Subject: Axis motor for our new robot arm

Hello,

We build industrial robots and need an AC servo motor for one arm joint, complete with holding brake, absolute encoder and output pinion. We will fit 20,000 a year.

It runs from our 200 V three-phase amplifier: 8 N m at stall, 32 N m for short peaks, and 6 N m at 4000 rpm. The pinion carries 686 N radially and 196 N axially in continuous duty. For smooth slow paths, keep cogging under 0.25 N m peak to peak, and total rotating inertia under 0.0015 kg m².

With power off, the brake must hold 8 N m, even when worn. The amplifier does the stopping. Our 24 V supply can sag by 10%. Feedback must resolve 0.001° and still know angle and turns after a shutdown. The cable brings 5 V, a 6 V battery line and one data pair. Allow for 90 °C around the electronics.

The arm has a 130 mm square mounting face, a 110 H7 locating bore, and four M8 threads on a 145 mm circle at 45°. Gearbox grease stands behind that bore. The mating gear is module 1.75, 20°, spur; our ratio needs 28 teeth on the pinion, 12 mm wide and centred 49.5 mm beyond the mounting face. Everything on that side must end within 65 mm. The harness plugs fit MS3102A18-10P (power), MS3102A10SL-4P (brake) and JN2AS10 (signal) receptacles, all facing the same side.

Behind the mounting face we have 215 mm of length and 145 mm of width, with 110 mm from shaft axis to connector tops. Mass is at most 12 kg, since the arm carries it. The outside sees coolant spray and dust, so IP65.

Our motor plant winds, machines, grinds, presses and tests. Regular suppliers cover castings, forgings, extrusions, sheet metal, plastics, rubber, powder metal, gears, springs, electronics and coatings.

Regards,
Purchasing and joint design

The designer's answer:

**What the pinion does to the shaft**

Twenty-eight teeth of module 1.75 give a pitch radius of 24.5 mm. At 8 N m the tooth force is 8 / 0.0245 / cos 20° = 348 N, well inside the 686 N rating. At 32 N m it is 1390 N, twice the rating, so I size strength for the peak and bearing life for the 686 N.

The load acts 49.5 mm beyond the mounting face. A 6205 centred 8.5 mm behind the face and a 6204 another 130.5 mm back share it. The front bearing sees 686 × 188.5 / 130.5 = 991 N, and up to 321 N axially with the 125 N preload on the rear bearing: an equivalent load of 0.56 × 991 + 1.8 × 321 = 1130 N. With a rating of 14 kN, that is about 7,900 hours at 4000 rpm under full load without a pause. At peak torque it sees 2.0 kN, and the rear one 620 N.

**Finding room inside 215 mm**

Length is the tight limit, and the winding decides much of it. A distributed winding would span a pole pitch of 37 mm, and I would allow 25 mm of overhang at each end. Coils round single teeth stand only 8.5 to 10.5 mm past the stack. The difference is some 30 mm, which would take a 192 mm motor to about 222. So I use twelve teeth, one coil each, and eight poles.

A separate casing would cost about 8 mm of stack width for a 4 mm wall. I leave it out: the eight-sided stack, 129 mm across flats, is the outside of the motor, clamped between two brackets by four M5 tie bolts. Its heat goes straight to the air. In return, the bonded sheet edges must keep water out, so they are painted, with sealant at both ends.

The brake could sit at the rear, but its 30 W coil would then heat the encoder. I put it in the front housing, with its magnet round the bearing's hub; the two share 13 mm of length. That housing is grey iron. Iron expands nearly as steel does, so the fixed bearing's seat keeps its fit. An aluminium seat of 52 mm would open by about 0.03 mm over 60 K. The price is mass.

**Torque without cogging**

The rotor is 72 mm across in a 73.2 mm bore, a gap of 0.6 mm. At 8 N m the shear on its surface is 8 / (2π × 0.036² × 0.058) = 17 kPa, reasonable for a motor cooled by still air; the peak is 68 kPa. I expect 11 A at stall, 50 A at peak and about 185 V for 6 N m at 4000 rpm, all to be tested.

Twelve teeth and eight poles cog 24 times a turn. I split the rotor into two packs standing half a period, 7.5°, apart. One sheet serves both: the gap between two poles sits 3.75° off its key tab, and the second pack is turned over. The estimate is 0.14 N m. Eight windows in each sheet take out about 0.0001 kg m².

Stator and rotor sheets are 0.5 mm electrical steel, stamped and bonded. The rotor packs are pressed warm onto the shaft, because a key alone would work loose under reversing torque.

**A pinion that comes off**

A pinion cut on the shaft would be 52.5 mm across and stop the front bearing and seal from going on. A parallel keyed bore would rattle on reversal. I choose a 1:10 taper with a Woodruff key and an M10 × 1.25 nut. At 25 N m the nut pulls with about 15 kN; at a friction of 0.12 the taper then holds 15,000 × 0.12 × 0.0073 / 0.17 = 77 N m. The pinion is 16MnCr5, hobbed and case hardened.

The shaft is 42CrMo4 bar, quenched and tempered, yielding at 750 MPa. Just behind the pinion it is 16 mm across and bends at 114 MPa at peak. Under 686 N it is 56 MPa; tripled for fit and key seat, 170, against some 400 endured. The thread relief, 8 mm across, is the most stressed place: 300 MPa of tension, 370 with the nut's torsion.

**Holding 8 N m when worn**

Six springs press an armature onto a lined disc with about 410 N. Two faces at 42.25 mm radius and a friction of 0.35 hold 410 × 2 × 0.35 × 0.04225 = 12 N m. Worn by 0.2 mm, which also relaxes the springs a little, at 0.28 and with springs 10% weak, 8.3 N m remains. The new air gap is only 0.2 mm, so armature, spacers and lining are finished to control it. At 21.6 V and hot, I estimate a pull of 480 N across a gap of 0.4 mm, which leaves 0.2 mm for wear.

The disc slides on a sintered, splined hub. Play there and at the spacers adds up to half a degree with the brake on, or 0.2 mm at the pitch circle. I accept that for a brake that only holds.

**Position, heat and a floating shaft**

A code disc on the motor shaft would save two bearings, but a shaft 60 K warmer than the housing moves its tail about 0.1 mm against a sensor gap of 0.6 mm, and the disc could not be set up on the bench. I make the encoder a unit with its own shaft, driven by an Oldham coupling whose sprung tongues take up all play. The disc has 1024 lines, each divided by 1024: 0.00034° a count. A magnet in the shaft's end drives a turn counter that lives on the battery. Sockets are rated 105 °C and the lamp 125 °C.

The rear bearing floats against a 125 N wave washer. Its seat is aluminium and opens when warm, so an O-ring stops the outer ring from creeping.

**Processes, leads and seals**

At 20,000 a year, dies pay for the brackets, connector block and encoder base in A380, and moulds for covers, insulators and coupling. These shapes carry draft and even walls, and only seats, joint faces, grooves and holes are machined. Bearings, seal, receptacles, magnets and fasteners are bought.

The power leads run through service loops, so the receptacle can be lifted for soldering. A moulded guard keeps them off the rotor. Two spring pins through the stack earth every sheet. The thermistor's leads plug in under the encoder.

A lip seal faces the gearbox grease; nitrile bears 5 m/s, but the lip's heat must be worked out: above 100 °C it needs FKM. The shaft under it is 30 HRC and must be hardened to 55 for that speed. O-rings, gaskets and sealant close the other joints, but none is drawn at the arm's face, which needs sealant or an O-ring.

**Order of building**

The brake goes into the housing, which is lowered over the finished rotor; the hub's conical nose finds the disc. Bearings are pressed on while both shaft ends can rest on an anvil, and the nut draws the pinion up its taper. Then come stator, rear bracket, tie bolts, power connector, cover, coupling and encoder. The encoder comes off with four screws, but its zero must be stored again. The brake is reached only by stripping the drive end, a trade for length.

**Check against the request**

- 8, 32 and 6 N m on 200 V: to be tested.
- 686 N and 196 N: met for strength; the 7,900 hours can't be judged until the buyer states the life needed.
- Cogging under 0.25 N m: estimated 0.14, to be tested.
- Inertia under 0.0015 kg m²: about 0.0013 by calculation, to be tested.
- Brake 8 N m worn: 8.3 by calculation, a thin margin. It takes a friction of 0.27, which the supplier must guarantee for worn lining, or the lining must change. Holding, and release on a 10% sag, are to be tested.
- 0.001°, with angle and turns kept: 0.00034° a count; accuracy and battery counting to be tested. Chip data must be checked before boards are ordered. The encoder uses only the 5 V, 6 V and data pair, whose protocol the buyer must name.
- 90 °C: sockets and lamp are rated 105 °C or more, and the chips must be chosen to match; to be tested with the boards' own heat.
- IP65 and grease: to be tested once the shaft is hardened under the seal and the arm's face has its sealant or O-ring; the bare stack is the weak spot, and needs a resin seal if it leaks.
- Size: met, at 192 of 215 mm behind the face, 131.5 of 145 wide, 96.8 of 110 to the connector tops and 58 of 65 in front.
- Mounting, gear and plugs: met, with a 110 h7 pilot, 9 mm holes on 145 mm, 28 teeth 12 wide at 49.5, and the named receptacles all facing up.
- 12 kg: met. The budget is 9.85 kg, though summed volumes come nearer 10.75.
- 20,000 a year: the processes suit it.

design.py (build123d, millimetres) builds the pieces and their assembly, and ends with product, the parts list, where each made piece names the folder of its shop programs. Its other words: bodies: what moves as one, the first standing still; joins: how the copies of a body hold; joints: a tree, each at 0 in the pose drawn; flexible: thin and springy; stops: copies that meet at the end of a range; springs: their two ends; cables: drawn only; order: each copy with the way it comes from, and how far; show: about six seconds of the product at work; stands: false if it is held, hung or bolted down; mounted: what a wall, door or bench holds; part_of: the larger machine; in_place: wound, tied or threaded where it sits; yearly: how many are made in a year; spec: the ratings, loads, sizes and flows of such a product; drives: what moves each axis; tools: tool points with their payload; tolerances: datums, sizes and fits that matter, by piece. Part 1 of 3:

FILE: design.py
"""AC servo motor for a robot axis: 130 frame, 8 N m, 4000 rpm, with holding brake, absolute encoder and pinion.

Pieces are drawn about the shaft: z runs toward the pinion and y toward the connectors.
Stations (Z_...) are measured from the mounting face. The encoder's pieces have z toward the rear."""

import math

from build123d import *


# ---- Outside
FRAME, FLANGE_CORNERS, FLANGE_T, FLANGE_CORNER_R, FLANGE_BEVEL = 130, 165, 10, 5, 1.5
MOUNT_PCD, MOUNT_ANGLE, MOUNT_D, MOUNT_SPOT_D, MOUNT_SPOT_DEPTH = 145, 45, 9, 15, 1.5
MOUNT_SPOT_OPEN = 250  # degrees of a spot face's rim that lie clear of the body
PILOT_D, PILOT_H, BOSS_D, BOSS_H = 110, 6, 73, 9
HOUSING_L, FRONT_L, STACK_L, REAR_L, COVER_L = 37, 18, 58, 41, 6.5
PEDESTAL_H = 7
STACK_AF, REAR_AF, CORNER_R = 129, 131.5, 4
LUG_REACH, LUG_SETBACK, HOUSING_CORNER_R = 39, 4.5, 8
REAR_PARTING, PARTING_STEP, BLEND = 23, 0.25, 1.5
SAND_DRAFT, DIE_DRAFT, CORE_DRAFT, BOSS_DRAFT = 1, 1.25, 2.5, 4
CAST_FILLET, DIE_FILLET, SEAM, LEAD_IN, EDGE = 3, 0.8, 0.8, 0.5, 0.3
AXIS_HEIGHT = REAR_AF / 2
Z_FRONT = -HOUSING_L
Z_STACK = Z_FRONT - FRONT_L
Z_REAR = Z_STACK - STACK_L
Z_COVER = Z_REAR - REAR_L
Z_ENCODER = Z_COVER - PEDESTAL_H

# ---- Fits and standard fasteners
SEAT, BOND, PRESS, SLIP, BRAKE_PLAY = 0.01, 0.02, 0.03, 0.04, 0.08  # on the diameter: k5 bearing seat, bonded seat or close spigot, press fit, slip fit, the brake's pilot
CLEAR = {2: 2.4, 3: 3.4, 4: 4.5, 5: 5.5}
PITCH = {2: 0.4, 3: 0.5, 4: 0.7, 5: 0.8}
CAP_HEAD = {4: (7, 3), 5: (8.5, 4)}  # ISO 4762: head, key
BUTTON_HEAD = {4: (7.6, 2.2, 2.5)}  # ISO 7380: head, height, key
PAN_HEAD = {2: (4, 1.6), 2.2: (4.2, 1.8), 3: (5.6, 2.4), 4: (8, 3.1)}  # ISO 7045: head, height
CORD, GLAND_W, GLAND_DEPTH = 1.5, 2.1, 1.15  # O-rings, squeezed 23%
GASKET_T, GASKET_GAP = 1, 0.8  # flat gaskets, free and squeezed
PLUG_WASHER = (3.2, 6, 0.4)  # DIN 6798 A, without its teeth

# ---- Screws and pins through the body
FACE_SCREW_R, FACE_SCREW_ANGLE, FACE_SCREW_L, FACE_SINK_D, FACE_SINK, FACE_SINK_MOUTH = 68, 30, 40, 9.5, 5.5, 10.6
CORNER_HOLE_R, TIE_ANGLE, TIE_L = 63.5, 67.5, 110
PIN_ANGLE, PIN_D, PIN_L, PIN_PROUD, PIN_SLOT = 22.5, 5, 75, 6, 0.6  # two dowels centre the stack and the rear bracket
PIN_TIGHT, PIN_LOOSE = PIN_D - PRESS, PIN_D + SLIP  # reamed in the front and in the rear bracket
EARTH_PIN = (PIN_D + SLIP, 1, 0.6, STACK_L + 2 * PIN_PROUD)  # ISO 8752, as it sits: outside, wall, slit, length
FACE_TAP, TIE_TAP, FRONT_PIN_HOLE, REAR_PIN_HOLE, FRONT_REAMED, REAR_REAMED = 10, 12.5, 14, 28, 12, 7.5

# ---- Bearings and shaft seal
FRONT_BEARING, REAR_BEARING, ENCODER_BEARING = (25, 52, 15, 33.6), (20, 47, 14, 28.6), (10, 19, 5, 12.9)  # 6205, 6204, 6800: bore, outside, width, inner ring
RING_CHAMFER, BALL_SHARE, BALL_PLAY = 0.3, 0.3, 0.03
SEAL_BORE, SEAL_D, SEAL_W, Z_SEAL = 24, 66, 6, 2.5
NIB, NIB_PAIRS, NIB_R, NIB_PITCH, NIB_ANGLE = (3, 0.6, 0.3), 8, 26.5, 2, 5
Z_FRONT_BEARING, Z_REAR_BEARING = -16, -146  # their rear faces
Z_RETAINER, Z_CREEP_RING = Z_FRONT_BEARING + FRONT_BEARING[2], Z_REAR_BEARING + REAR_BEARING[2] / 2
RETAINER_D, RETAINER_BORE, RETAINER_T, RETAINER_PCD, RETAINER_TAP = 64, 45, 1.2, 58, 5.6
BEARING_CLIP, HUB_CLIP = (23.9, 1.3, 1.2), (28.6, 1.6, 1.5)  # DIN 471, 25 and 30: groove, its width, thickness
REAR_WAVE, ENCODER_WAVE, WAVE_BITE = (39, 46.5, 0.46, 4, 2), (15, 18.6, 0.2, 3, 1.2), 0.2  # bore, outside, strip, waves, fitted height
CREEP_RING_D, CREEP_GROOVE_D, CREEP_GROOVE_W = 46.5, 49.4, 2  # an O-ring, squeezed 20%, keeps the floating bearing from creeping round

# ---- Inside of the front housing
HOUSING_HUB_D, HOUSING_LIP_D, HOUSING_LIP_T, HOUSING_ROOM_D, HOUSING_WELL_D = 62, 46, 3, 117, 92
HAUNCH_W, HAUNCH_H, HAUNCH_KNEE = 9.5, 8.5, (2.5, 4.5)  # carries the bearing's hub past the seal's pocket and the retainer's screws
SPIGOT_D, SPIGOT_BORE, SPIGOT_H = 121, 115, 3
Z_BRAKE, BRAKE_PILOT_L = -6, 5

# ---- Connectors: MIL-DTL-5015 box receptacles
# thread, its pitch, flange, its thickness, hole spacing, shell height, thread length, rear shell, contact, contact places, depth to the solder cups' ends
POWER_PLUG = (28.6, 25.4 / 18, 35, 3.2, 27, 19, 15.5, 27, 2.4, [(3.4, 3.4), (-3.4, 3.4), (-3.4, -3.4), (3.4, -3.4)], 18)  # MS3102A18-10P, whose rear shell stands 10.8 behind the flange
BRAKE_PLUG = (15.9, 25.4 / 24, 25.4, 2.8, 18.3, 14, 11.5, 15.9, 1.6, [(2.3, 0), (-2.3, 0)], 8)  # MS3102A10SL-4P
SIGNAL_PLUG = (13, 0, 19, 2, 14, 7, 0, 11.6, 0.8, [(x * 2, y * 2) for y, row in ((1, (-1, 0, 1)), (0, (-1.5, -0.5, 0.5, 1.5)), (-1, (-1, 0, 1))) for x in row], 4.5)  # JN2AS10
PLUG_CORNER_R = 3
Z_POWER, Z_BRAKE_PLUG = -133, -20
PAD_W, PAD_L, PAD_TOP, PAD_HOLE_D, PAD_TAP = 27, 26, 72.5, 17, 7.5
BLOCK_W, BLOCK_H, BLOCK_BORE = 36, 7.3, 30
BLOCK_SEAT, SEAT_STOCK, LEAD_HOLE_D, LEAD_HOLE_DEPTH, BLOCK_TAP = 66.5, 1, 28, 12.5, 5.2  # the hole takes the receptacle's rear shell
BLOCK_SCREW_L, PAD_SCREW_L = 16, 10
LABEL = (48, 52, 0.15)

# ---- Stator
# Warm, it gives 8 N m at 11 A and 32 N m at 50 A; 6 N m at 4000 rpm takes 185 V. 26 V a phase at 1000 rpm, and 0.18 ohm a phase cold.
SHEET_T, SLOTS, STATOR_BORE, TOOTH_W = 0.5, 12, 73.2, 11
SHEETS = round(STACK_L / SHEET_T)
SLOT_TOP, SLOT_BOTTOM, SLOT_MOUTH, SLOT_R, PUNCH_R = 39, 56, 3, 1.5, 0.3
SLOT_ANGLE = 180 / SLOTS
LINER_T, LINER_PROUD, LINER_MOUTH, LIP_R, WEDGE_T, WEDGE_W, FILM_GAP = 0.25, 2.5, 3.4, 0.5, 0.5, 8.4, 0.02  # the wedge laps each lip by 2.5; from wire to iron is 3 over the lip
INSULATOR_D, INSULATOR_BORE, INSULATOR_T, INSULATOR_H, GUIDE_T, GUIDE_ARC, SADDLE_H = 116, 74.4, LINER_PROUD, 11, 1.5, 20, 1
COIL_FROM, COIL_TO, COIL_ENDS, COIL_PARTING = 40.2, 54, (5, 7), 1.2  # the winder's needle runs between two coils
TURNS, WIRE_D = 27, 1.06
THERMISTOR, THERMISTOR_R, THERMISTOR_ANGLE = (3, 8, 1.6), COIL_FROM + 2, 300
GUARD_D, GUARD_BORE, GUARD_L, GUARD_WALL, GUARD_SPIGOT_H = 81, 56.8, 11, 1.5, 2.5  # shuts the rotor off from the leads; its sleeve laps the rear bearing's hub by 4

# ---- Rotor
# Two packs, one turned over, stand half a cogging period apart: cogging is 0.14 N m from peak to peak, and the ripple at 8 N m is 2%.
POLES, ROTOR_D, POLE_DIP, CORE_SEAT_D, CORE_PRESS, PLATE_PLAY = 8, 72, 1, 30, 0.05, 0.15
SKEW, PACK_L, PACK_SHEETS = 180 / math.lcm(SLOTS, POLES), STACK_L / 2, SHEETS // 2
MAGNET, MAGNET_R, MAGNET_GAP, BARRIER_W, BARRIER_STEP = (4.5, 22, 28.8), 30.2, 0.1, 23.8, 0.6
WINDOW_D, WINDOW_R = 9, 21.5
KEYWAY_W, KEYWAY_FLOOR, TAB_PLAY = 6, 12.8, 0.1
END_PLATE_D, END_PLATE_T = 69, 3
LOCK_NUT = (45, 7, 38, 5, 2)  # DIN 981 KM6, M30 x 1.5: outside, width, face, slot width and depth

# ---- Shaft and pinion
SHAFT_END, TAPER_D, TAPER_FROM, TAPER_L, TAPER = 58, 16, 18, 28, 1 / 10
# The nut, at 25 N m, pulls with 15 kN and stresses the relief to 370 MPa (420 at the lowest friction); the tempered steel yields at 750.
NOSE_D, NOSE_PITCH, NOSE_RELIEF_D, NOSE_RELIEF_W, NOSE_RELIEF_R = 10, 1.25, 8, 2.5, 0.75
NECK_R, Z_NECK, CENTRE_D = 8, 9.5, 5.5
WOODRUFF = (5, 6.5, 16, 2)  # DIN 6888: width, height, diameter, standing proud
WOODRUFF_SEAT, Z_WOODRUFF = WOODRUFF[0] - PRESS, TAPER_FROM + TAPER_L / 2  # P9
HUB_SEAT_D, COLLAR_D, Z_COLLAR, Z_THREAD_END, REAR_SHOULDER_D = 30, 36, -36, -124.5, 25
TAIL_D, Z_TAIL, DRIVE_SLOT, DRIVE_DEPTH = 16, -154, 4, 3.8
RELIEF_W, RELIEF_DEPTH = 2, 0.25
HUB_KEY, HUB_KEY_DEPTH, Z_HUB_KEY = (6, 6, 12), 3.5, -28.5  # DIN 6885 A
TEETH, MODULE, PRESSURE_ANGLE, BACKLASH, FACE_W, TOOTH_CHAMFER = 28, 1.75, 20, 0.1, 12, 0.4
PINION_L, PINION_HUB_D, PINION_FLATS, PINION_FLAT_L, PINION_SINK_D, PINION_SINK = 37.5, 30, 24, 12, 25.5, 7.5
PINION_KEYWAY = 9.6  # from the axis
NUT_AF, NUT_H, WASHER = 17, 8, (10.5, 20, 2)
SHAFT_TURN = 180 / TEETH

# ---- Brake
# The springs press with 410 N. On linings with a static friction of 0.35 that holds 12 N m, and 8.3 N m worn, at 0.28 and with springs 10% weak.
# At 130 C and 21.6 V the coil gives 420 ampere-turns, and pulls 800 N across the new gap and 480 N across twice that; with springs 10% strong it lifts up to 0.43.
# The lining is trued on its core, armature and spacers are ground, and they set the gap within 0.03: 0.2 is left for wear. Braked, the shaft has half a degree of play.
BRAKE_D, BRAKE_BORE, BRAKE_L, GROOVE_IN, GROOVE_OUT, GROOVE_DEPTH, LEAD_SLOT_W, LEAD_SLOT_DEPTH = 112, 64, 19.5, 73, 92.5, 15.5, 8, 9
SHOE_BORE, SHOE_T, BRAKE_CHAMFER = 56, 2, 2.5
BRAKE_RING_R, SPRING_ANGLE, SPACER_ANGLE, BRAKE_SCREW_ANGLE = 51, 15, 45, 105
SPRINGS, SPRING_D, SPRING_WIRE, SPRING_COILS, SPRING_FREE, POCKET_D, POCKET_DEPTH = 6, 6.5, 1.2, 9, 20.5, 7, 16
BRAKE_SINK_D, BRAKE_SINK, BRAKE_TAP, SPACER_TAP = 7.5, 9.5, 7.2, 8.5
AIR_GAP, PLATE_D, PLATE_BORE, PLATE_T, SPACER_D, SPACER_BORE, NOTCH_W = 0.2, 110, 66, 3.8, 7, 4.3, 7.2
DISC_D, DISC_T, DISC_NOTCHES, DISC_NOTCH_D, LINING_D, LINING_BORE, LINING_T = 89, 2, 12, 6, 93, 76, 1.5
SPLINES, SPLINE_ROOT, SPLINE_TIP, SPLINE_PLAY, SPLINE_ROOM = 18, 44, 49, 0.1, 0.3  # play of both flanks together; room over tip and root
HUB_L, HUB_KEYWAY, HUB_KEYWAY_R, HUB_NOSE_D = 14, 18, 0.5, 39  # the nose finds a disc that lies 2.7 off the axis; the spacers let it stray 2.1
BOBBIN_WALL, BOBBIN_ROOT, BOBBIN_L, BOBBIN_PLAY, BRAKE_COIL_D, POTTING_T = 1, 1.1, 14.6, 0.15, 90.7, 0.7
BOBBIN_FILLET = 0.6
LINING_R = (LINING_D + LINING_BORE) / 4
SPACER_L = AIR_GAP + PLATE_T + DISC_T + 2 * LINING_T
Z_POLE = Z_BRAKE - BRAKE_L
Z_ARMATURE = Z_POLE - AIR_GAP - PLATE_T
Z_DISC = Z_ARMATURE - LINING_T - DISC_T
Z_PLATE = Z_POLE - SPACER_L - PLATE_T

# ---- Inside of the brackets, and the cover
ROOM_AF, ROOM_DRAFT, FRONT_ROOM_L, REAR_WEB, CORNER_BOSS_D = 122, 1.6, 14, 4, 9.4
LEDGE_Y, LEDGE_FROM, LEDGE_RAMP = 58.6, 11.5, 4.5
REAR_HUB_D, REAR_HUB_FROM, REAR_HOLE_D, RIB_T, RIB_H = 55, 18, 24, 3, 7
PEDESTAL_D, PEDESTAL_BOSS_D, REGISTER_D, REGISTER_H = 80, 10, 72, 3
ENCODER_SCREW_R, ENCODER_SCREW_ANGLE, ENCODER_BOSS_D, ENCODER_TAP = 46.5, 30, 10, 8.2
EARTH_R, EARTH_BOSS_H, EARTH_TAP = 45, 8, 8.3
LUG_D, LUG_HOLE, LUG_T, LUG_L, LUG_BARREL, LUG_CRIMP = 8, 4.3, 0.8, 13, 4.4, 6
EARTH_WASHER = (4.3, 8, 0.5)  # DIN 6798 A, without its teeth
SENSOR_WAY_R, SENSOR_WAY_ANGLE, SENSOR_WAY_D = 31.5, 270, 6  # the thermistor's plug passes through
FENCE_D, FENCE_T, FENCE_GAP = 28, 2.4, 0.5  # a wall round the coupling keeps the thermistor's leads off it
BUSH = (2, 8, 1.2, 5)  # bore, collar, its height, stem
COVER_WALL, COVER_DRAFT, COVER_GAP, COVER_BOLT_D, COVER_WELL_D, COVER_TAP, COVER_R = 2, 1.5, 0.5, 9.3, 8.9, 8, 1.2
COVER_FILLET, COVER_NOOK_R, COVER_WELL_R = COVER_WALL / 2, 1.2, 0.3

# ---- Encoder
BASE_W, BASE_LOBE_W, BASE_T, BASE_R, BASE_HUB_D, BASE_LIP_D, BASE_LIP_T, REGISTER_BORE = 90, 58, 5, 5, 25, 16, 1, 67
CAP_AF, CAP_H, CAP_WALL, CAP_FLANGE_T, CAP_CORNER_R, CAP_DRAFT, CAP_RING_D, CAP_NOTCH_D = 75, 26, 2, 3, 10, 1.5, 78, 8.4
GUSSET_L, GUSSET_H, GUSSET_T, GUSSET_PITCH, GUSSET_SIDES = 3.5, 3, 1.2, 10, (0, 45, 135, 180, 225, 270, 315)
CAP_PAD_TOP, CAP_PAD_W, CAP_PLUG_H, CAP_HOLE_D, CAP_PILOT_D, CAP_HOLE_DEPTH = 40, 20, 15, 12, 1.8, 7.3
CAP_RIB_W, CAP_RIB_DEPTH, CAP_RIB_FROM = 4.6, 5, 31.2
CAP_FILLET = CAP_WALL / 2
# Disc and track are those that the iC-PN3924 is made for: 1024, 1023 and 992 lines about a radius of 17.5. Each period is divided by 1024.
CODE_DISC_D, CODE_DISC_BORE, CODE_DISC_T, CODE_DISC_H, CODE_SEAT_D, TRACK_R = 39, 13, 1, 14.3, 20, 17.5
CENTRING, SENSOR_H, SENSOR_GAP = 0.2, 0.9, 0.6  # the disc's play on its pilot, in which its track is set true before the glue cures
TURN_MAGNET, TURN_GAP, COUNTER_H = (6, 2.5), 1.2, 1  # in the shaft's end, facing the turn counter under the main board
RING_D, RING_WALL, RING_H, RING_BOSS_D, HOLDER_W, HOLDER_T, RING_NOTCH = 57, 1.5, 16, 7, 8, 3, (19, 7.5)
BOARD_SCREW_R, BOARD_SCREW_ANGLES = 29, (50, 130, 195, 345)
BOARD_D, BOARD_T, BOARD_HOLE_D, BOARD_FLATS = 66, 1.6, 3.2, {90: 27, 225: 29, 270: 29, 315: 29}
DETECTOR_R, DETECTOR_W, DETECTOR_EDGE, DETECTOR_T, DETECTOR_HOLE_D = 26.3, 38, 13.1, 1, 2.5  # the holes let it be moved 0.25 each way onto the tracks
DETECTOR_HOLES, POST_D, POST_TAP = [(-15, -17.3), (15, -17.3)], 5, 4.8
POST_H = CODE_DISC_H - SENSOR_GAP - SENSOR_H - DETECTOR_T - BASE_T
SOCKET_SETBACK, SOCKET_REACH, SOCKET_H, DETECTOR_SOCKET = 4.4, 3, 3.5, TRACK_R + 3  # Molex Pico-Clasp, 105 C
HEADER, HEADER_MOUTH, HEADER_STEM, HEADER_R, HEADER_ANGLE = (6, 7, 4), (4, 5, 2.6), 4.5, 31, 225  # the thermistor's socket under the base
LED_D, LED_FLANGE, LED_H, LED_STAND_OFF, LED_PITCH, LED_HOLE_D = 4.7, (5.4, 0.4), 4.5, 0.5, 2.54, 0.7  # TO-46 with a lens
# A leaf spring presses one flank of each tongue onto its slot with 15 N, and has 0.25 of travel to follow wear and heat. The tongues slide at 3 N, and lift off
# at 65 N mm, where the fastest start takes 28. The coupling has no play, and rings at about 1 kHz.
COUPLING_T, COUPLING_PLAY, TONGUE_L, TONGUE_H, TONGUE_PLAY, SLOT_LEAD_IN = 2.8, 0.6, 12, 3.8, 0.2, 0.4  # the end play takes up the stack's scatter
LEAF_T, LEAF_W, LEAF_LAND, LEAF_ANGLE, LEAF_R, LEAF_FREE = 0.25, 3, 3, 30, 1, 4.5  # free, each leg stands so many degrees steeper
LEAF_FLOOR, LEAF_ROOM, LEAF_MOUTH, LEAF_LIP = 0.8, 9.6, 8, 1.1
ENCODER_BEARINGS = [BASE_LIP_T, BASE_LIP_T + ENCODER_BEARING[2] + ENCODER_WAVE[4]]
BASE_HUB_H = ENCODER_BEARINGS[1] + ENCODER_BEARING[2]
BOARD_H = BASE_T + RING_H
ENCODER_TIP = BOARD_H - COUNTER_H - TURN_GAP


# ---------------------------------------------------------------- places and outlines
def tan(degrees):
    return math.tan(math.radians(degrees))


def polar(r, degrees):
    return r * math.cos(math.radians(degrees)), r * math.sin(math.radians(degrees))


def circle_of(r, count, start=0):
    return [polar(r, start + k * 360 / count) for k in range(count)]


def level(z, points):
    return [(x, y, z) for x, y in points]


def square_of(spacing):
    return [(sx * spacing / 2, sy * spacing / 2) for sx, sy in ((1, 1), (-1, 1), (-1, -1), (1, -1))]


def top_plane(y, z):
    """A connector's seat, y above the axis at the station z."""
    return Plane((0, y, z), x_dir=(1, 0, 0), z_dir=(0, 1, 0))


MOUNT_HOLES = circle_of(MOUNT_PCD / 2, 4, MOUNT_ANGLE)
FACE_SCREWS = circle_of(FACE_SCREW_R, 4, FACE_SCREW_ANGLE)
TIE_BOLTS = circle_of(CORNER_HOLE_R, 4, TIE_ANGLE)
PINS, EARTH_PINS = circle_of(CORNER_HOLE_R, 2, PIN_ANGLE), circle_of(CORNER_HOLE_R, 2, PIN_ANGLE + 90)
PIN_SLOT_ENDS = [polar(side * PIN_SLOT / 2 - CORNER_HOLE_R, PIN_ANGLE) for side in (1, -1)]
COVER_SCREWS = PIN_HOLES = circle_of(CORNER_HOLE_R, 4, PIN_ANGLE)
RETAINER_SCREWS = circle_of(RETAINER_PCD / 2, 4, 45)
SPRING_PLACES = circle_of(BRAKE_RING_R, SPRINGS, SPRING_ANGLE)
SPACER_PLACES = circle_of(BRAKE_RING_R, 3, SPACER_ANGLE)
BRAKE_SCREWS = circle_of(BRAKE_RING_R, 3, BRAKE_SCREW_ANGLE)
ENCODER_SCREWS = circle_of(ENCODER_SCREW_R, 4, ENCODER_SCREW_ANGLE)
BASE_HOLES = [(-x, y) for x, y in ENCODER_SCREWS]
CAP_SCREWS = ENCODER_SCREWS
BOARD_SCREWS = [polar(BOARD_SCREW_R, a) for a in BOARD_SCREW_ANGLES]
SENSOR_WAY = polar(SENSOR_WAY_R, SENSOR_WAY_ANGLE)
BASE_WAY = polar(HEADER_R, HEADER_ANGLE)
EARTH_SCREW = (EARTH_R, 0)


def outline(corners, plane=Plane.XY):
    """A polygon from (x, y), or (x, y, radius) where the corner is rounded."""
    area = sum(a[0] * b[1] - a[1] * b[0] for a, b in zip(corners, [*corners[1:], corners[0]]))
    with BuildSketch(plane) as sketch:
        Polygon(*[c[:2] for c in (corners if area > 0 else corners[::-1])], align=None)
        for radius in sorted({c[2] for c in corners if len(c) > 2}):
            fillet([v for v in sketch.vertices() if any(c[2:] == (radius,) and math.dist(c[:2], (v.X, v.Y)) < 1e-6 for c in corners)], radius)
    return sketch.sketch


def section(corners):
    """Half the section of a round piece, from (radius, z)."""
    return outline(corners, Plane.XZ)


def closed(profile):
    """A turned profile, closed along the axis."""
    return section([(0, profile[0][1]), *profile, (0, profile[-1][1])])


def tube(bore, outside, length, chamfer=0):
    a, b, c = bore / 2, outside / 2, chamfer
    if not c:
        return section([(a, 0), (b, 0), (b, length), (a, length)])
    return section([(a + c, 0), (b - c, 0), (b, c), (b, length - c), (b - c, length), (a + c, length), (a, length - c), (a, c)])


def turned_by(corners, degrees):
    c, s = polar(1, degrees)
    return [(p[0] * c - p[1] * s, p[0] * s + p[1] * c, *p[2:]) for p in corners]


def fourfold(corners):
    return [p for k in range(4) for p in turned_by(corners, 90 * k)]


def octagon(across, radius):
    a, b = across / 2, across / 2 * tan(22.5)
    return fourfold([(a, b, radius), (b, a, radius)])


def lugged(across, radius):
    """The octagon with each upright flat run on into a lug for a face screw."""
    a, b = across / 2, across / 2 * tan(22.5)
    return fourfold([(a, LUG_REACH, CORNER_R), (a + b - LUG_REACH, LUG_REACH, CORNER_R + 1), (b, a, radius)])


def drilled_depth(size, depth):
    """How deep the tap drill goes for a thread of that depth."""
    return depth + 2 * PITCH[size]


def tapped(size, depth):
    """Section of a blind tapped hole that opens toward +z."""
    core, deep = (size - PITCH[size]) / 2, drilled_depth(size, depth)
    return section([(0, 0), (size / 2, 0), (size / 2, -depth), (core, -depth), (core, -deep), (0, -deep - core / tan(70))])


def tap(size, depth):
    with BuildPart() as hole:
        revolve(tapped(size, depth), Axis.Z)
    return hole.part


UNDER = (180, 0, 0)  # a hole that opens toward -z


# ---------------------------------------------------------------- front housing
HOUSING_FACE = [(BOSS_D / 2 - LEAD_IN, BOSS_H), (BOSS_D / 2, BOSS_H - LEAD_IN), (BOSS_D / 2, PILOT_H),
                (PILOT_D / 2 - SEAM, PILOT_H), (PILOT_D / 2, PILOT_H - SEAM), (PILOT_D / 2, 0)]
Z_LIP = Z_FRONT_BEARING - HOUSING_LIP_T
HOUSING_BORE = [(SEAL_D / 2 + LEAD_IN, BOSS_H), (SEAL_D / 2, BOSS_H - SEAM), (SEAL_D / 2, Z_SEAL), (RETAINER_D / 2 + 0.2, Z_SEAL),
                (RETAINER_D / 2 + 0.2, Z_RETAINER), (FRONT_BEARING[1] / 2 + LEAD_IN, Z_RETAINER), (FRONT_BEARING[1] / 2, Z_RETAINER - LEAD_IN),
                (FRONT_BEARING[1] / 2, Z_FRONT_BEARING), (HOUSING_LIP_D / 2, Z_FRONT_BEARING), (HOUSING_LIP_D / 2, Z_LIP)]
HOUSING_MOUTH = [(SPIGOT_D / 2 + LEAD_IN, Z_FRONT), (SPIGOT_D / 2, Z_FRONT + LEAD_IN), (SPIGOT_D / 2, Z_FRONT + SPIGOT_H + 1), (BRAKE_D / 2, Z_FRONT + SPIGOT_H + 1)]
Z_BRAKE_PILOT = Z_BRAKE - BRAKE_PILOT_L
BRAKE_SEAT = [(BRAKE_D / 2 + LEAD_IN, Z_BRAKE_PILOT), (BRAKE_D / 2, Z_BRAKE_PILOT + LEAD_IN), (BRAKE_D / 2, Z_BRAKE), (HOUSING_WELL_D / 2 - 1, Z_BRAKE)]


def housing_room(stock=0):
    """Section of the brake's room as it is cast, with stock on the brake's seat."""
    lean, mouth = tan(1.5), Z_FRONT - 2 * stock
    return section([(0, mouth), (HOUSING_ROOM_D / 2 + (Z_BRAKE_PILOT - mouth) * lean, mouth), (HOUSING_ROOM_D / 2, Z_BRAKE_PILOT, 1.5),
                    (BRAKE_D / 2 - stock, Z_BRAKE_PILOT), (BRAKE_D / 2 - stock - 0.2, Z_BRAKE - stock), (HOUSING_WELL_D / 2 + 0.2, Z_BRAKE - stock),
                    (HOUSING_WELL_D / 2, 0, CAST_FILLET), (HOUSING_HUB_D / 2 + HAUNCH_W, 0, CAST_FILLET), (HOUSING_HUB_D / 2 + HAUNCH_KNEE[0], -HAUNCH_KNEE[1], 2),
                    (HOUSING_HUB_D / 2, -HAUNCH_H, 2), (HOUSING_HUB_D / 2 + Z_LIP * lean, Z_LIP, 1.5), (0, Z_LIP)])


Z_PARTING = FLANGE_BEVEL - FLANGE_T


def flange_outline():
    with BuildSketch(Plane.XY.offset(Z_PARTING)) as flange:
        Rectangle(FRAME, FRAME)
        Circle(FLANGE_CORNERS / 2, mode=Mode.INTERSECT)
        fillet(flange.vertices(), FLANGE_CORNER_R)
    return flange.sketch


def pad_outline(y):
    front, back = PAD_W / 2, PAD_W / 2 - PAD_L * tan(SAND_DRAFT)
    return outline([(x, v, PLUG_CORNER_R) for x, v in ((front, -PAD_L / 2), (back, PAD_L / 2), (-back, PAD_L / 2), (-front, -PAD_L / 2))], top_plane(y, Z_BRAKE_PLUG))


def pad_blend():
    with BuildPart() as blend:
        with BuildSketch(top_plane(FRAME / 2 - LEAD_IN, Z_BRAKE_PLUG)):
            RectangleRounded(PAD_W + 2 * BLEND, PAD_L + 2 * BLEND, PLUG_CORNER_R + BLEND)
        extrude(amount=BLEND + 1, taper=45)
    return blend.part


def housing_skin(stock=0):
    """Flange and eight-sided body, drafted both ways from the bevel round the back of the flange."""
    body = outline(lugged(FRAME, HOUSING_CORNER_R), Plane.XY.offset(Z_PARTING))
    with BuildPart() as skin:
        extrude(flange_outline(), stock - Z_PARTING, taper=SAND_DRAFT)
        extrude(flange_outline(), -FLANGE_BEVEL, taper=45)
        extrude(body, Z_FRONT + SEAM - Z_PARTING, taper=SAND_DRAFT)
        extrude(skin.faces().sort_by(Axis.Z)[0], SEAM, taper=45)
        if stock:
            extrude(skin.faces().sort_by(Axis.Z)[0], stock, taper=3)
        with BuildPart(mode=Mode.PRIVATE) as blend:
            foot = outline(lugged(FRAME, HOUSING_CORNER_R), Plane.XY.offset(-FLANGE_T))
            extrude(offset(foot, CAST_FILLET / 2, mode=Mode.PRIVATE), -CAST_FILLET / 2 - 0.2, taper=45)
            extrude(flange_outline(), -FLANGE_BEVEL - CAST_FILLET, taper=45, mode=Mode.INTERSECT)
        add(blend.part)
    return skin.part


def spot_face():
    """Seat of a mounting bolt on the flange's back, with the hole's mouth and the open side of its rim broken; x points away from the body"""
    rim, mouth = MOUNT_SPOT_D / 2, MOUNT_D / 2 + EDGE
    with BuildPart() as seat:
        revolve(closed([(rim, -CAST_FILLET), (rim, MOUNT_SPOT_DEPTH), (mouth, MOUNT_SPOT_DEPTH), (mouth - 2 * EDGE, MOUNT_SPOT_DEPTH + 2 * EDGE)]), Axis.Z)
        revolve(outline([(rim - EDGE, 0), (rim + EDGE, 0), (rim - EDGE, 2 * EDGE)], Plane.XZ.rotated((0, 0, -MOUNT_SPOT_OPEN / 2))), Axis.Z, MOUNT_SPOT_OPEN)
    return seat.part


def make_front_housing():
    with BuildPart() as housing:
        add(housing_skin())
        chamfer(housing.faces().sort_by(Axis.Z)[-1].edges(), EDGE)
        revolve(closed(HOUSING_FACE), Axis.Z)
        extrude(pad_outline(PAD_TOP), FRAME / 2 - PAD_TOP - 4)
        chamfer(housing.faces().sort_by(Axis.Y)[-1].edges(), EDGE)
        add(pad_blend())
        revolve(housing_room(), Axis.Z, mode=Mode.SUBTRACT)
        revolve(closed(HOUSING_BORE), Axis.Z, mode=Mode.SUBTRACT)
        revolve(closed(HOUSING_MOUTH), Axis.Z, mode=Mode.SUBTRACT)
        revolve(section([*BRAKE_SEAT, (BRAKE_SEAT[-1][0], Z_BRAKE_PILOT)]), Axis.Z, mode=Mode.SUBTRACT)
        with Locations(*MOUNT_HOLES):
            CounterSinkHole(MOUNT_D / 2, MOUNT_D / 2 + LEAD_IN, FLANGE_T + CAST_FILLET, 90)
        with Locations((0, 0, -FLANGE_T)):
            with PolarLocations(MOUNT_PCD / 2, 4, MOUNT_ANGLE):
                add(spot_face(), mode=Mode.SUBTRACT)
        with Locations(*FACE_SCREWS):
            CounterBoreHole(CLEAR[5] / 2, FACE_SINK_D / 2, FACE_SINK, HOUSING_L)
            CounterSinkHole(CLEAR[5] / 2, FACE_SINK_MOUTH / 2, FACE_SINK, 90)
        with Locations(*level(Z_RETAINER, RETAINER_SCREWS)):
            add(tap(3, RETAINER_TAP), mode=Mode.SUBTRACT)
        with Locations(*level(Z_BRAKE, BRAKE_SCREWS)):
            add(tap(4, BRAKE_TAP), rotation=UNDER, mode=Mode.SUBTRACT)
        with Locations(top_plane(PAD_TOP, Z_BRAKE_PLUG)):
            Hole(PAD_HOLE_D / 2, PAD_TOP - BRAKE_D / 2 + 2)
            with Locations(*square_of(BRAKE_PLUG[4])):
                add(tap(3, PAD_TAP), mode=Mode.SUBTRACT)
    return housing.part


# ---------------------------------------------------------------- brackets and cover (z = 0 on the stack)
FRONT_PARTING = FRONT_L - SEAM
SPIGOT_R = (SPIGOT_D - BOND) / 2
FRONT_SPIGOT = [(SPIGOT_R - LEAD_IN, FRONT_L + SPIGOT_H), (SPIGOT_R, FRONT_L + SPIGOT_H - LEAD_IN), (SPIGOT_R, FRONT_L)]


def front_bracket_skin(stock=0):
    with BuildPart() as skin:
        parting = outline(lugged(FRAME, CORNER_R), Plane.XY.offset(FRONT_PARTING))
        extrude(parting, LUG_SETBACK - FRONT_PARTING, taper=DIE_DRAFT)
        extrude(parting, SEAM + stock, taper=45)
        extrude(outline(octagon(FRAME, CORNER_R), Plane.XY.offset(FRONT_PARTING)), -FRONT_PARTING - stock, taper=DIE_DRAFT)
        with BuildPart(mode=Mode.PRIVATE) as blend:  # behind each lug
            extrude(outline(octagon(FRAME + 2 * BLEND, CORNER_R + BLEND), Plane.XY.offset(LUG_SETBACK + EDGE)), -BLEND - 1, taper=45)
            extrude(outline(lugged(FRAME - 0.1, CORNER_R), Plane.XY.offset(FRONT_PARTING)), -FRONT_PARTING, taper=DIE_DRAFT, mode=Mode.INTERSECT)
        add(blend.part)
    return skin.part


def room_outline(ledges=False):
    """Inside a bracket: an even wall with a boss in each corner, and ledges under the connector's screws."""
    with BuildSketch() as room:
        RegularPolygon(ROOM_AF / 2, 8, major_radius=False, rotation=22.5)
        with PolarLocations(CORNER_HOLE_R, 8, PIN_ANGLE):
            Circle(CORNER_BOSS_D / 2, mode=Mode.SUBTRACT)
        if ledges:
            corner = TIE_BOLTS[0][0]
            for side in (1, -1):
                add(outline([(side * x, y) for x, y in ((LEDGE_FROM - LEDGE_RAMP, ROOM_AF / 2), (LEDGE_FROM, LEDGE_Y), (corner, LEDGE_Y), (corner, ROOM_AF / 2))]), mode=Mode.SUBTRACT)
        fillet(room.vertices(), CAST_FILLET)
    return room.sketch


def front_bracket_room(stock=0):
    """Room for the coil ends, and the spigot's bore."""
    top = FRONT_L + SPIGOT_H + stock
    with BuildPart() as room:
        extrude(room_outline(), FRONT_ROOM_L, taper=CORE_DRAFT)
        fillet(room.faces().sort_by(Axis.Z)[-1].edges(), DIE_FILLET)
        if stock:
            extrude(room_outline(), -stock, taper=-CORE_DRAFT)
        revolve(closed([(SPIGOT_BORE / 2 + 0.3, FRONT_ROOM_L), (SPIGOT_BORE / 2, FRONT_PARTING), (SPIGOT_BORE / 2 + (top - FRONT_PARTING) * tan(5), top)]), Axis.Z)
    return room.part


def make_front_bracket():
    with BuildPart() as bracket:
        add(front_bracket_skin())
        revolve(closed(FRONT_SPIGOT), Axis.Z)
        add(front_bracket_room(), mode=Mode.SUBTRACT)
        with Locations(*level(FRONT_L, FACE_SCREWS)):
            add(tap(5, FACE_TAP), mode=Mode.SUBTRACT)
        with Locations(*TIE_BOLTS):
            add(tap(5, TIE_TAP), rotation=UNDER, mode=Mode.SUBTRACT)
        for places, size in ((PINS, PIN_TIGHT), (EARTH_PINS, PIN_D)):
            with Locations(*places):
                add(pin_hole(size, FRONT_REAMED, FRONT_PIN_HOLE), rotation=UNDER, mode=Mode.SUBTRACT)
        with BuildSketch(Plane.XY.offset(FRONT_L)):  # O-ring groove at the spigot's root
            Circle(SPIGOT_R + GLAND_W)
            Circle(SPIGOT_R, mode=Mode.SUBTRACT)
        extrude(amount=-GLAND_DEPTH, mode=Mode.SUBTRACT)
    return bracket.part


PIN_DRILL = PIN_D - 0.2


def pin_hole(size, reamed, depth):
    """Reamed for a pin, and drilled on to core the corner out."""
    with BuildPart() as hole:
        revolve(section([(0, 0), (size / 2 + EDGE, 0), (size / 2, -EDGE), (size / 2, -reamed), (PIN_DRILL / 2, -reamed),
                         (PIN_DRILL / 2, -depth), (0, -depth - PIN_DRILL / 2 / tan(70))]), Axis.Z)
    return hole.part


REAR_FLOOR = REAR_WEB - REAR_L
REAR_END = -REAR_L - PEDESTAL_H
REAR_SEAT_FLOOR = Z_REAR_BEARING - REAR_WAVE[4] - Z_REAR
REAR_SEAT = [(REAR_BEARING[1] / 2 + LEAD_IN, -REAR_HUB_FROM), (REAR_BEARING[1] / 2, -REAR_HUB_FROM - LEAD_IN), (REAR_BEARING[1] / 2, REAR_SEAT_FLOOR),
             (REAR_HOLE_D / 2, REAR_SEAT_FLOOR), (REAR_HOLE_D / 2, -REAR_L)]
CREEP_GROOVE = Z_CREEP_RING - Z_REAR - CREEP_GROOVE_W / 2
REAR_REGISTER = [(REGISTER_D / 2 + GLAND_W, REAR_END), (REGISTER_D / 2 + GLAND_W, REAR_END + GLAND_DEPTH), (REGISTER_D / 2 + 0.3, REAR_END + GLAND_DEPTH),
                 (REGISTER_D / 2, REAR_END + GLAND_DEPTH + 0.3), (REGISTER_D / 2, -REAR_L)]


def rear_bracket_casting(stock=0):
    """The die casting: a ribbed cup with the bearing's hub inside and the encoder's pedestal outside."""
    with BuildPart() as casting:
        parting = Plane.XY.offset(-REAR_PARTING)  # the die's halves meet in a fine step
        extrude(outline(octagon(REAR_AF - 2 * PARTING_STEP, CORNER_R), parting), REAR_PARTING + stock, taper=DIE_DRAFT)
        extrude(outline(octagon(REAR_AF, CORNER_R), parting), REAR_PARTING - REAR_L, taper=DIE_DRAFT)
        side, top = BLOCK_W / 2 + LEAD_IN, BLOCK_SEAT + SEAT_STOCK  # the connector's seat, thick enough for blind screw holes
        seat = outline([(side, top), (-side, top), (-side, ROOM_AF / 2), (side, ROOM_AF / 2)], parting)
        for way in (1, -1):
            extrude(seat, Z_POWER - Z_REAR + REAR_PARTING + way * BLOCK_W / 2, taper=DIE_DRAFT)
        extrude(room_outline(ledges=True), REAR_FLOOR, taper=ROOM_DRAFT, mode=Mode.SUBTRACT)
        fillet(casting.edges().filter_by_position(Axis.Z, REAR_FLOOR - 0.1, REAR_FLOOR + 0.1), DIE_FILLET)
        if stock:
            extrude(room_outline(ledges=True), stock, taper=-ROOM_DRAFT, mode=Mode.SUBTRACT)
        root = REAR_HUB_D / 2 + (-REAR_HUB_FROM - REAR_FLOOR) * tan(CORE_DRAFT)  # hub, ribs and bosses
        revolve(closed([(REAR_HUB_D / 2 - stock * tan(CORE_DRAFT), stock - REAR_HUB_FROM), (root, REAR_FLOOR)]), Axis.Z)
        with BuildSketch(Plane.XY.offset(REAR_FLOOR)):
            with PolarLocations((CORNER_HOLE_R + REAR_BEARING[1] / 2) / 2, 8, PIN_ANGLE):
                Rectangle(CORNER_HOLE_R - REAR_BEARING[1] / 2 - 2, RIB_T)
        extrude(amount=RIB_H, taper=BOSS_DRAFT)
        with BuildSketch(Plane.XY.offset(REAR_FLOOR)):
            with Locations(*ENCODER_SCREWS):
                Circle(ENCODER_BOSS_D / 2 - 1)
        extrude(amount=RIB_T / 2, taper=BOSS_DRAFT)
        with BuildSketch(Plane.XY.offset(REAR_FLOOR)):
            with Locations(EARTH_SCREW):
                Circle(ENCODER_BOSS_D / 2)
        extrude(amount=EARTH_BOSS_H, taper=BOSS_DRAFT)
        with BuildSketch(Plane.XY.offset(-REAR_L)):  # the encoder's pedestal
            Circle(PEDESTAL_D / 2)
        extrude(amount=-PEDESTAL_H - stock, taper=BOSS_DRAFT)
        with BuildSketch(Plane.XY.offset(-REAR_L)):
            with PolarLocations(ENCODER_SCREW_R - PEDESTAL_BOSS_D / 2, 4, ENCODER_SCREW_ANGLE):
                SlotCenterToCenter(PEDESTAL_BOSS_D, PEDESTAL_BOSS_D)
        extrude(amount=-PEDESTAL_H - stock, taper=BOSS_DRAFT)
    return casting.part


def fence():
    """Section of the wall round the coupling, which ends just short of the encoder's base."""
    top, lean = REAR_END + FENCE_GAP, (PEDESTAL_H - FENCE_GAP) * tan(BOSS_DRAFT)
    inner, outer = (FENCE_D - FENCE_T) / 2, (FENCE_D + FENCE_T) / 2
    return section([(inner, -REAR_L), (inner + lean, top), (outer - lean, top), (outer, -REAR_L)])


def cover_opening():
    """Clears the pedestal and its four bosses."""
    with BuildSketch() as opening:
        with PolarLocations(0, 1, ENCODER_SCREW_ANGLE):
            Circle(PEDESTAL_D / 2 + COVER_GAP)
        with PolarLocations(ENCODER_SCREW_R - PEDESTAL_BOSS_D / 2, 4, ENCODER_SCREW_ANGLE):
            SlotCenterToCenter(PEDESTAL_BOSS_D, PEDESTAL_BOSS_D + 2 * COVER_GAP)
        fillet(opening.vertices(), COVER_WALL - COVER_GAP)
    return opening.sketch


def make_rear_bracket():
    with BuildPart() as bracket:
        add(rear_bracket_casting())
        revolve(closed(REAR_SEAT), Axis.Z, mode=Mode.SUBTRACT)
        revolve(closed(REAR_REGISTER), Axis.Z, mode=Mode.SUBTRACT)
        revolve(fence(), Axis.Z)
        with Locations(*TIE_BOLTS):
            Hole(CLEAR[5] / 2, REAR_L)
        with BuildSketch(Plane.XY.offset(CREEP_GROOVE)):
            Circle(CREEP_GROOVE_D / 2)
        extrude(amount=CREEP_GROOVE_W, mode=Mode.SUBTRACT)
        for places, size in ((PINS, PIN_LOOSE), (EARTH_PINS, PIN_D)):
            with Locations(*places):
                add(pin_hole(size, REAR_REAMED, REAR_PIN_HOLE), mode=Mode.SUBTRACT)
        with BuildSketch():  # the second dowel only clocks it
            with Locations(PINS[1]):
                SlotCenterToCenter(PIN_SLOT, PIN_LOOSE, rotation=PIN_ANGLE)
        extrude(amount=-REAR_REAMED, mode=Mode.SUBTRACT)
        with Locations((*SENSOR_WAY, REAR_FLOOR + RIB_H)):
            Hole(SENSOR_WAY_D / 2, RIB_H + REAR_WEB)
        with Locations((*EARTH_SCREW, REAR_FLOOR + EARTH_BOSS_H)):
            add(tap(4, EARTH_TAP), mode=Mode.SUBTRACT)
        with Locations(*level(REAR_END, ENCODER_SCREWS)):
            add(tap(4, ENCODER_TAP), rotation=UNDER, mode=Mode.SUBTRACT)
        with Locations(*level(-REAR_L, COVER_SCREWS)):
            add(tap(4, COVER_TAP), rotation=UNDER, mode=Mode.SUBTRACT)
        with Locations(*COVER_SCREWS):
            Hole((4 - PITCH[4]) / 2, REAR_L)
        with BuildSketch(top_plane(BLOCK_SEAT, Z_POWER - Z_REAR)):  # the connector block's seat
            Rectangle(FRAME, 2 * REAR_L)
        extrude(amount=2, mode=Mode.SUBTRACT)
        with Locations(top_plane(BLOCK_SEAT, Z_POWER - Z_REAR)):
            Hole(LEAD_HOLE_D / 2, LEAD_HOLE_DEPTH)
            with Locations(*square_of(POWER_PLUG[4])):
                add(tap(3, BLOCK_TAP), mode=Mode.SUBTRACT)
    return bracket.part


def make_rear_cover():
    """Red trim over the rear bracket."""
    with BuildPart() as cover:
        extrude(outline(octagon(FRAME, CORNER_R)), -COVER_L, taper=COVER_DRAFT)
        fillet(cover.faces().sort_by(Axis.Z)[0].edges(), COVER_R)
        with BuildSketch() as hollow:
            add(outline(octagon(FRAME - 2 * COVER_WALL, CORNER_R - COVER_WALL)))
            with Locations(*TIE_BOLTS, *COVER_SCREWS):
                Circle(COVER_BOLT_D / 2 + 1.5, mode=Mode.SUBTRACT)
            fillet(hollow.vertices(), COVER_NOOK_R)
        extrude(amount=COVER_WALL - COVER_L, taper=COVER_DRAFT, mode=Mode.SUBTRACT)
        fillet(cover.edges().filter_by_position(Axis.Z, COVER_WALL - COVER_L - 0.1, COVER_WALL - COVER_L + 0.1), COVER_FILLET)
        extrude(cover_opening(), -COVER_L, mode=Mode.SUBTRACT)
        with BuildSketch(Plane.XY.offset(-COVER_L)):
            with Locations(*TIE_BOLTS):
                Circle(COVER_BOLT_D / 2)
        extrude(amount=COVER_L, taper=1, mode=Mode.SUBTRACT)
        with BuildSketch(Plane.XY.offset(-COVER_L)):
            with Locations(*COVER_SCREWS):
                Circle(COVER_WELL_D / 2)
        extrude(amount=COVER_L - COVER_WALL, taper=COVER_DRAFT, mode=Mode.SUBTRACT)
        fillet(cover.edges().filter_by_position(Axis.Z, -COVER_WALL - 0.1, -COVER_WALL + 0.1), COVER_WELL_R)
        with Locations(*COVER_SCREWS):
            Hole(CLEAR[4] / 2, COVER_L)
    return cover.part


def make_label():
    with BuildPart() as label:
        with BuildSketch():
            RectangleRounded(*LABEL[:2], 2)
        extrude(amount=LABEL[2])
    return label.part


# ---------------------------------------------------------------- stator
def slot_half(r, inset=0):
    """Half the width of a slot between parallel teeth, r along its middle."""
    return r * tan(SLOT_ANGLE) - (TOOTH_W / 2 + inset) / math.cos(math.radians(SLOT_ANGLE))

def slot_corners():
    side = [(STATOR_BORE / 2 - 2, SLOT_MOUTH / 2), (SLOT_TOP, SLOT_MOUTH / 2), (SLOT_TOP, slot_half(SLOT_TOP), PUNCH_R), (SLOT_BOTTOM, slot_half(SLOT_BOTTOM), SLOT_R)]
    return [(p[0], -p[1], *p[2:]) for p in side] + side[::-1]


def make_stator_lamination():
    with BuildPart() as sheet:
        with BuildSketch():
            add(outline(octagon(STACK_AF, CORNER_R)))
            Circle(STATOR_BORE / 2, mode=Mode.SUBTRACT)
            with PolarLocations(0, SLOTS, SLOT_ANGLE):
                add(outline(slot_corners()), mode=Mode.SUBTRACT)
            with Locations(*TIE_BOLTS):
                Circle(CLEAR[5] / 2, mode=Mode.SUBTRACT)
            with Locations(*EARTH_PINS):
                Circle(PIN_D / 2, mode=Mode.SUBTRACT)
            with Locations(PINS[0]):
                Circle(PIN_LOOSE / 2, mode=Mode.SUBTRACT)
            with Locations(PINS[1]):
                SlotCenterToCenter(PIN_SLOT, PIN_LOOSE, rotation=PIN_ANGLE, mode=Mode.SUBTRACT)
        extrude(amount=SHEET_T)
    return sheet.part


def liner_side(inset):
    """From the tip of a liner's lip, under the tooth's shoe, to its corner on the slot's floor, inset from the walls."""
    top, floor = SLOT_TOP + inset, SLOT_BOTTOM - inset
    return [(top, LINER_MOUTH / 2), (top, slot_half(top, inset), LIP_R + FILM_GAP - inset), (floor, slot_half(floor, inset), SLOT_R - inset)]


def make_slot_liner():
    outer, inner = liner_side(FILM_GAP), liner_side(FILM_GAP + LINER_T)
    half = [*outer[::-1], *inner]
    with BuildPart() as liner:
        extrude(outline([*half, *[(p[0], -p[1], *p[2:]) for p in half[::-1]]]), STACK_L + 2 * LINER_PROUD)
    return liner.part


def make_slot_wedge():
    with BuildPart() as wedge:
        with BuildSketch():
            RectangleRounded(STACK_L + 2 * LINER_PROUD, WEDGE_W, 1)
        extrude(amount=WEDGE_T)
    return wedge.part


def make_insulator():
    """End cap of the stack: a saddle on each tooth, between a rim and a guide that keep the coil in."""
    rim, guide, lean = INSULATOR_D / 2, INSULATOR_BORE / 2, (INSULATOR_H - INSULATOR_T) * tan(1)
    with BuildPart() as insulator:
        with BuildSketch():
            Circle(rim)
            Circle(guide, mode=Mode.SUBTRACT)
            with PolarLocations(0, SLOTS, SLOT_ANGLE):
                add(outline(slot_corners()), mode=Mode.SUBTRACT)
        extrude(amount=INSULATOR_T)
        revolve(section([(rim, INSULATOR_T), (rim - lean, INSULATOR_H), (rim - GUIDE_T + lean, INSULATOR_H), (rim - GUIDE_T, INSULATOR_T)]), Axis.Z)
        with BuildSketch(Plane.XY.offset(INSULATOR_T)):
            with PolarLocations((COIL_FROM + COIL_TO) / 2, SLOTS):
                Rectangle(COIL_TO - COIL_FROM + 2 * SADDLE_H, TOOTH_W - 0.2)
        extrude(amount=SADDLE_H, taper=45)
        with BuildSketch(Plane.XY.offset(INSULATOR_T)):
            with PolarLocations(0, SLOTS):
                SlotArc(Edge.make_circle(guide + GUIDE_T / 2 + 0.1, start_angle=-GUIDE_ARC / 2, end_angle=GUIDE_ARC / 2), GUIDE_T)
        extrude(amount=INSULATOR_H - INSULATOR_T, taper=1)
    return insulator.part


COIL_EYE_L = STACK_L + 2 * (INSULATOR_T + SADDLE_H)


def make_coil():
    with BuildPart() as coil:
        for r, end in zip((COIL_FROM, COIL_TO), COIL_ENDS):
            with BuildSketch(Plane.YZ.offset(r)):
                RectangleRounded(2 * (r * tan(SLOT_ANGLE) - COIL_PARTING), COIL_EYE_L + 2 * end, end + 1)
        loft(ruled=True)
        with BuildSketch(Plane.YZ.offset(COIL_FROM)):
            RectangleRounded(TOOTH_W + 2 * (LINER_T + FILM_GAP), COIL_EYE_L, SADDLE_H)
        extrude(amount=COIL_TO - COIL_FROM, mode=Mode.SUBTRACT)
    return coil.part


def make_lead_guard():
    """A flange on the rear insulator's guides, centred inside them, and a sleeve over the bearing's hub; z = 0 on the guides, and z runs toward the rear."""
    bore, spigot, lean = GUARD_BORE / 2, INSULATOR_BORE / 2, GUARD_L * tan(1)
    with BuildPart() as guard:
        revolve(section([(bore + lean, 0, GUARD_WALL), (spigot - GUARD_WALL, 0), (spigot - GUARD_WALL + EDGE, -GUARD_SPIGOT_H), (spigot - EDGE, -GUARD_SPIGOT_H), (spigot, 0),
                         (GUARD_D / 2, 0), (GUARD_D / 2, GUARD_WALL, LEAD_IN), (bore + lean + GUARD_WALL, GUARD_WALL, DIE_FILLET), (bore + GUARD_WALL, GUARD_L, LEAD_IN),
                         (bore + LEAD_IN, GUARD_L), (bore, GUARD_L - LEAD_IN)]), Axis.Z)
    return guard.part


def make_thermistor():
    with BuildPart() as thermistor:
        with BuildSketch():
            RectangleRounded(*THERMISTOR[:2], 1)
        extrude(amount=THERMISTOR[2])
    return thermistor.part


# ---------------------------------------------------------------- rotor
POLE_ANGLE = 180 / POLES + SKEW / 2


def keyed_bore(play=0):
    with BuildSketch() as bore:
        Circle((CORE_SEAT_D + play) / 2)
        with Locations(Rot(0, 0, 90) * Pos(KEYWAY_FLOOR + 2 * TAB_PLAY, 0)):
            Rectangle(CORE_SEAT_D / 2, KEYWAY_W - TAB_PLAY, align=(Align.MIN, Align.CENTER), mode=Mode.SUBTRACT)
    return bore.sketch


def pocket_corners():
    """A magnet's pocket, with an air barrier at each end."""
    inner, outer = MAGNET_R - MAGNET[0] / 2 - MAGNET_GAP, MAGNET_R + MAGNET[0] / 2 + MAGNET_GAP
    end = MAGNET[1] / 2 + MAGNET_GAP
    side = [(inner, end), (outer - 2 * BARRIER_STEP, BARRIER_W / 2), (outer - BARRIER_STEP, BARRIER_W / 2, PUNCH_R), (outer, end)]
    return [(p[0], -p[1], *p[2:]) for p in side] + side[::-1]


def pole_arcs():
    """Each pole's face falls away toward its neighbours, for a sine-shaped field."""
    step, low = 360 / POLES, ROTOR_D / 2 - POLE_DIP
    return [(polar(low, a - step / 2), polar(ROTOR_D / 2, a), polar(low, a + step / 2)) for a in (POLE_ANGLE + k * step for k in range(POLES))]


def make_rotor_lamination():
    with BuildPart() as sheet:
        with BuildSketch():
            with BuildLine():
                for arc in pole_arcs():
                    ThreePointArc(*arc)
            make_face()
            add(keyed_bore(), mode=Mode.SUBTRACT)
            with PolarLocations(0, POLES, POLE_ANGLE):
                add(outline(pocket_corners()), mode=Mode.SUBTRACT)
            with PolarLocations(WINDOW_R, POLES, POLE_ANGLE):
                Circle(WINDOW_D / 2, mode=Mode.SUBTRACT)
        extrude(amount=SHEET_T)
    return sheet.part


def make_magnet():
    with BuildPart() as magnet:
        Box(*MAGNET)
    return magnet.part


def make_end_plate():
    with BuildPart() as plate:
        with BuildSketch():
            Circle(END_PLATE_D / 2)
            add(keyed_bore(PLATE_PLAY), mode=Mode.SUBTRACT)
        extrude(amount=END_PLATE_T)
    return plate.part


def make_lock_nut():
    outside, width, face, slot, deep = LOCK_NUT
    with BuildPart() as nut:
        revolve(section([(CORE_SEAT_D / 2, 0), (outside / 2, 0), (outside / 2, width - 2), (face / 2, width), (CORE_SEAT_D / 2, width)]), Axis.Z)
        with PolarLocations(outside / 2, 4, 45):
            Box(2 * deep, slot, 2 * width, mode=Mode.SUBTRACT)
    return nut.part


# ---------------------------------------------------------------- shaft and pinion
Z_TAPER_END = TAPER_FROM + TAPER_L
NECK_L = math.sqrt(NECK_R ** 2 - (NECK_R - (SEAL_BORE - TAPER_D) / 2) ** 2)
Z_CORE = Z_STACK + END_PLATE_T
Z_REAR_SHOULDER = Z_REAR_BEARING + REAR_BEARING[2]
Z_KEYWAY = Z_CORE + 1
FRONT_JOURNAL, REAR_JOURNAL = (FRONT_BEARING[0] + SEAT) / 2, (REAR_BEARING[0] + SEAT) / 2
HUB_SEAT, CORE_SEAT = (HUB_SEAT_D - BOND) / 2, (CORE_SEAT_D + CORE_PRESS) / 2


def taper_r(z):
    return (TAPER_D - (z - TAPER_FROM) * TAPER) / 2


SHAFT_NOSE = [(NOSE_D / 2 - 1, SHAFT_END), (NOSE_D / 2, SHAFT_END - 1), (NOSE_D / 2, Z_TAPER_END), (taper_r(Z_TAPER_END), Z_TAPER_END),
              (TAPER_D / 2, TAPER_FROM), (TAPER_D / 2, Z_NECK + NECK_L)]  # taper 1:10 with M10 x 1.25
SHAFT_FRONT = [(SEAL_BORE / 2, Z_NECK), (SEAL_BORE / 2, Z_SEAL), (FRONT_JOURNAL, Z_SEAL - 1), (FRONT_JOURNAL, Z_FRONT_BEARING), (HUB_SEAT_D / 2 - LEAD_IN, Z_FRONT_BEARING),
               (HUB_SEAT, Z_FRONT_BEARING - 1.5), (HUB_SEAT, Z_COLLAR), (COLLAR_D / 2 - LEAD_IN, Z_COLLAR), (COLLAR_D / 2, Z_COLLAR - LEAD_IN)]
SHAFT_REAR = [(COLLAR_D / 2, Z_CORE + LEAD_IN), (COLLAR_D / 2 - LEAD_IN, Z_CORE), (CORE_SEAT, Z_CORE), (CORE_SEAT, Z_REAR), (CORE_SEAT_D / 2, Z_REAR - 1),
              (CORE_SEAT_D / 2, Z_THREAD_END + 1), (CORE_SEAT_D / 2 - 1, Z_THREAD_END),
              (REAR_SHOULDER_D / 2, Z_THREAD_END), (REAR_SHOULDER_D / 2, Z_REAR_SHOULDER), (REAR_JOURNAL, Z_REAR_SHOULDER), (REAR_JOURNAL, Z_REAR_BEARING),
              (REAR_JOURNAL - LEAD_IN, Z_REAR_BEARING - 1), (TAIL_D / 2, Z_REAR_BEARING - 1), (TAIL_D / 2, Z_TAIL + LEAD_IN), (TAIL_D / 2 - LEAD_IN, Z_TAIL)]
SHAFT_GROOVES = [(BEARING_CLIP[0], Z_RETAINER, BEARING_CLIP[1]), (HUB_CLIP[0], Z_COLLAR + HUB_L, HUB_CLIP[1]),
                 (FRONT_BEARING[0] - 2 * RELIEF_DEPTH, Z_FRONT_BEARING, RELIEF_W),
                 (HUB_SEAT_D - 2 * RELIEF_DEPTH, Z_COLLAR, RELIEF_W), (CORE_SEAT_D - 2 * RELIEF_DEPTH, Z_CORE - RELIEF_W, RELIEF_W),
                 (REAR_BEARING[0] - 2 * RELIEF_DEPTH, Z_REAR_SHOULDER - RELIEF_W, RELIEF_W)]  # diameter, from, width
CENTRE_DEPTH = CENTRE_D / 2 / tan(30)
WOODRUFF_TOP = taper_r(Z_WOODRUFF) + WOODRUFF[3]
WOODRUFF_CENTRE = WOODRUFF_TOP - WOODRUFF[1] + WOODRUFF[2] / 2


def drive_slot():
    """The coupling's slot along y with its lead-in, in a shaft's end that faces -z."""
    half = [(DRIVE_SLOT / 2 + SLOT_LEAD_IN, 0), (DRIVE_SLOT / 2, SLOT_LEAD_IN), (DRIVE_SLOT / 2, DRIVE_DEPTH)]
    with BuildPart() as slot:
        extrude(section([*half, *[(-x, z) for x, z in half[::-1]]]), TAIL_D, both=True)
    return slot.part
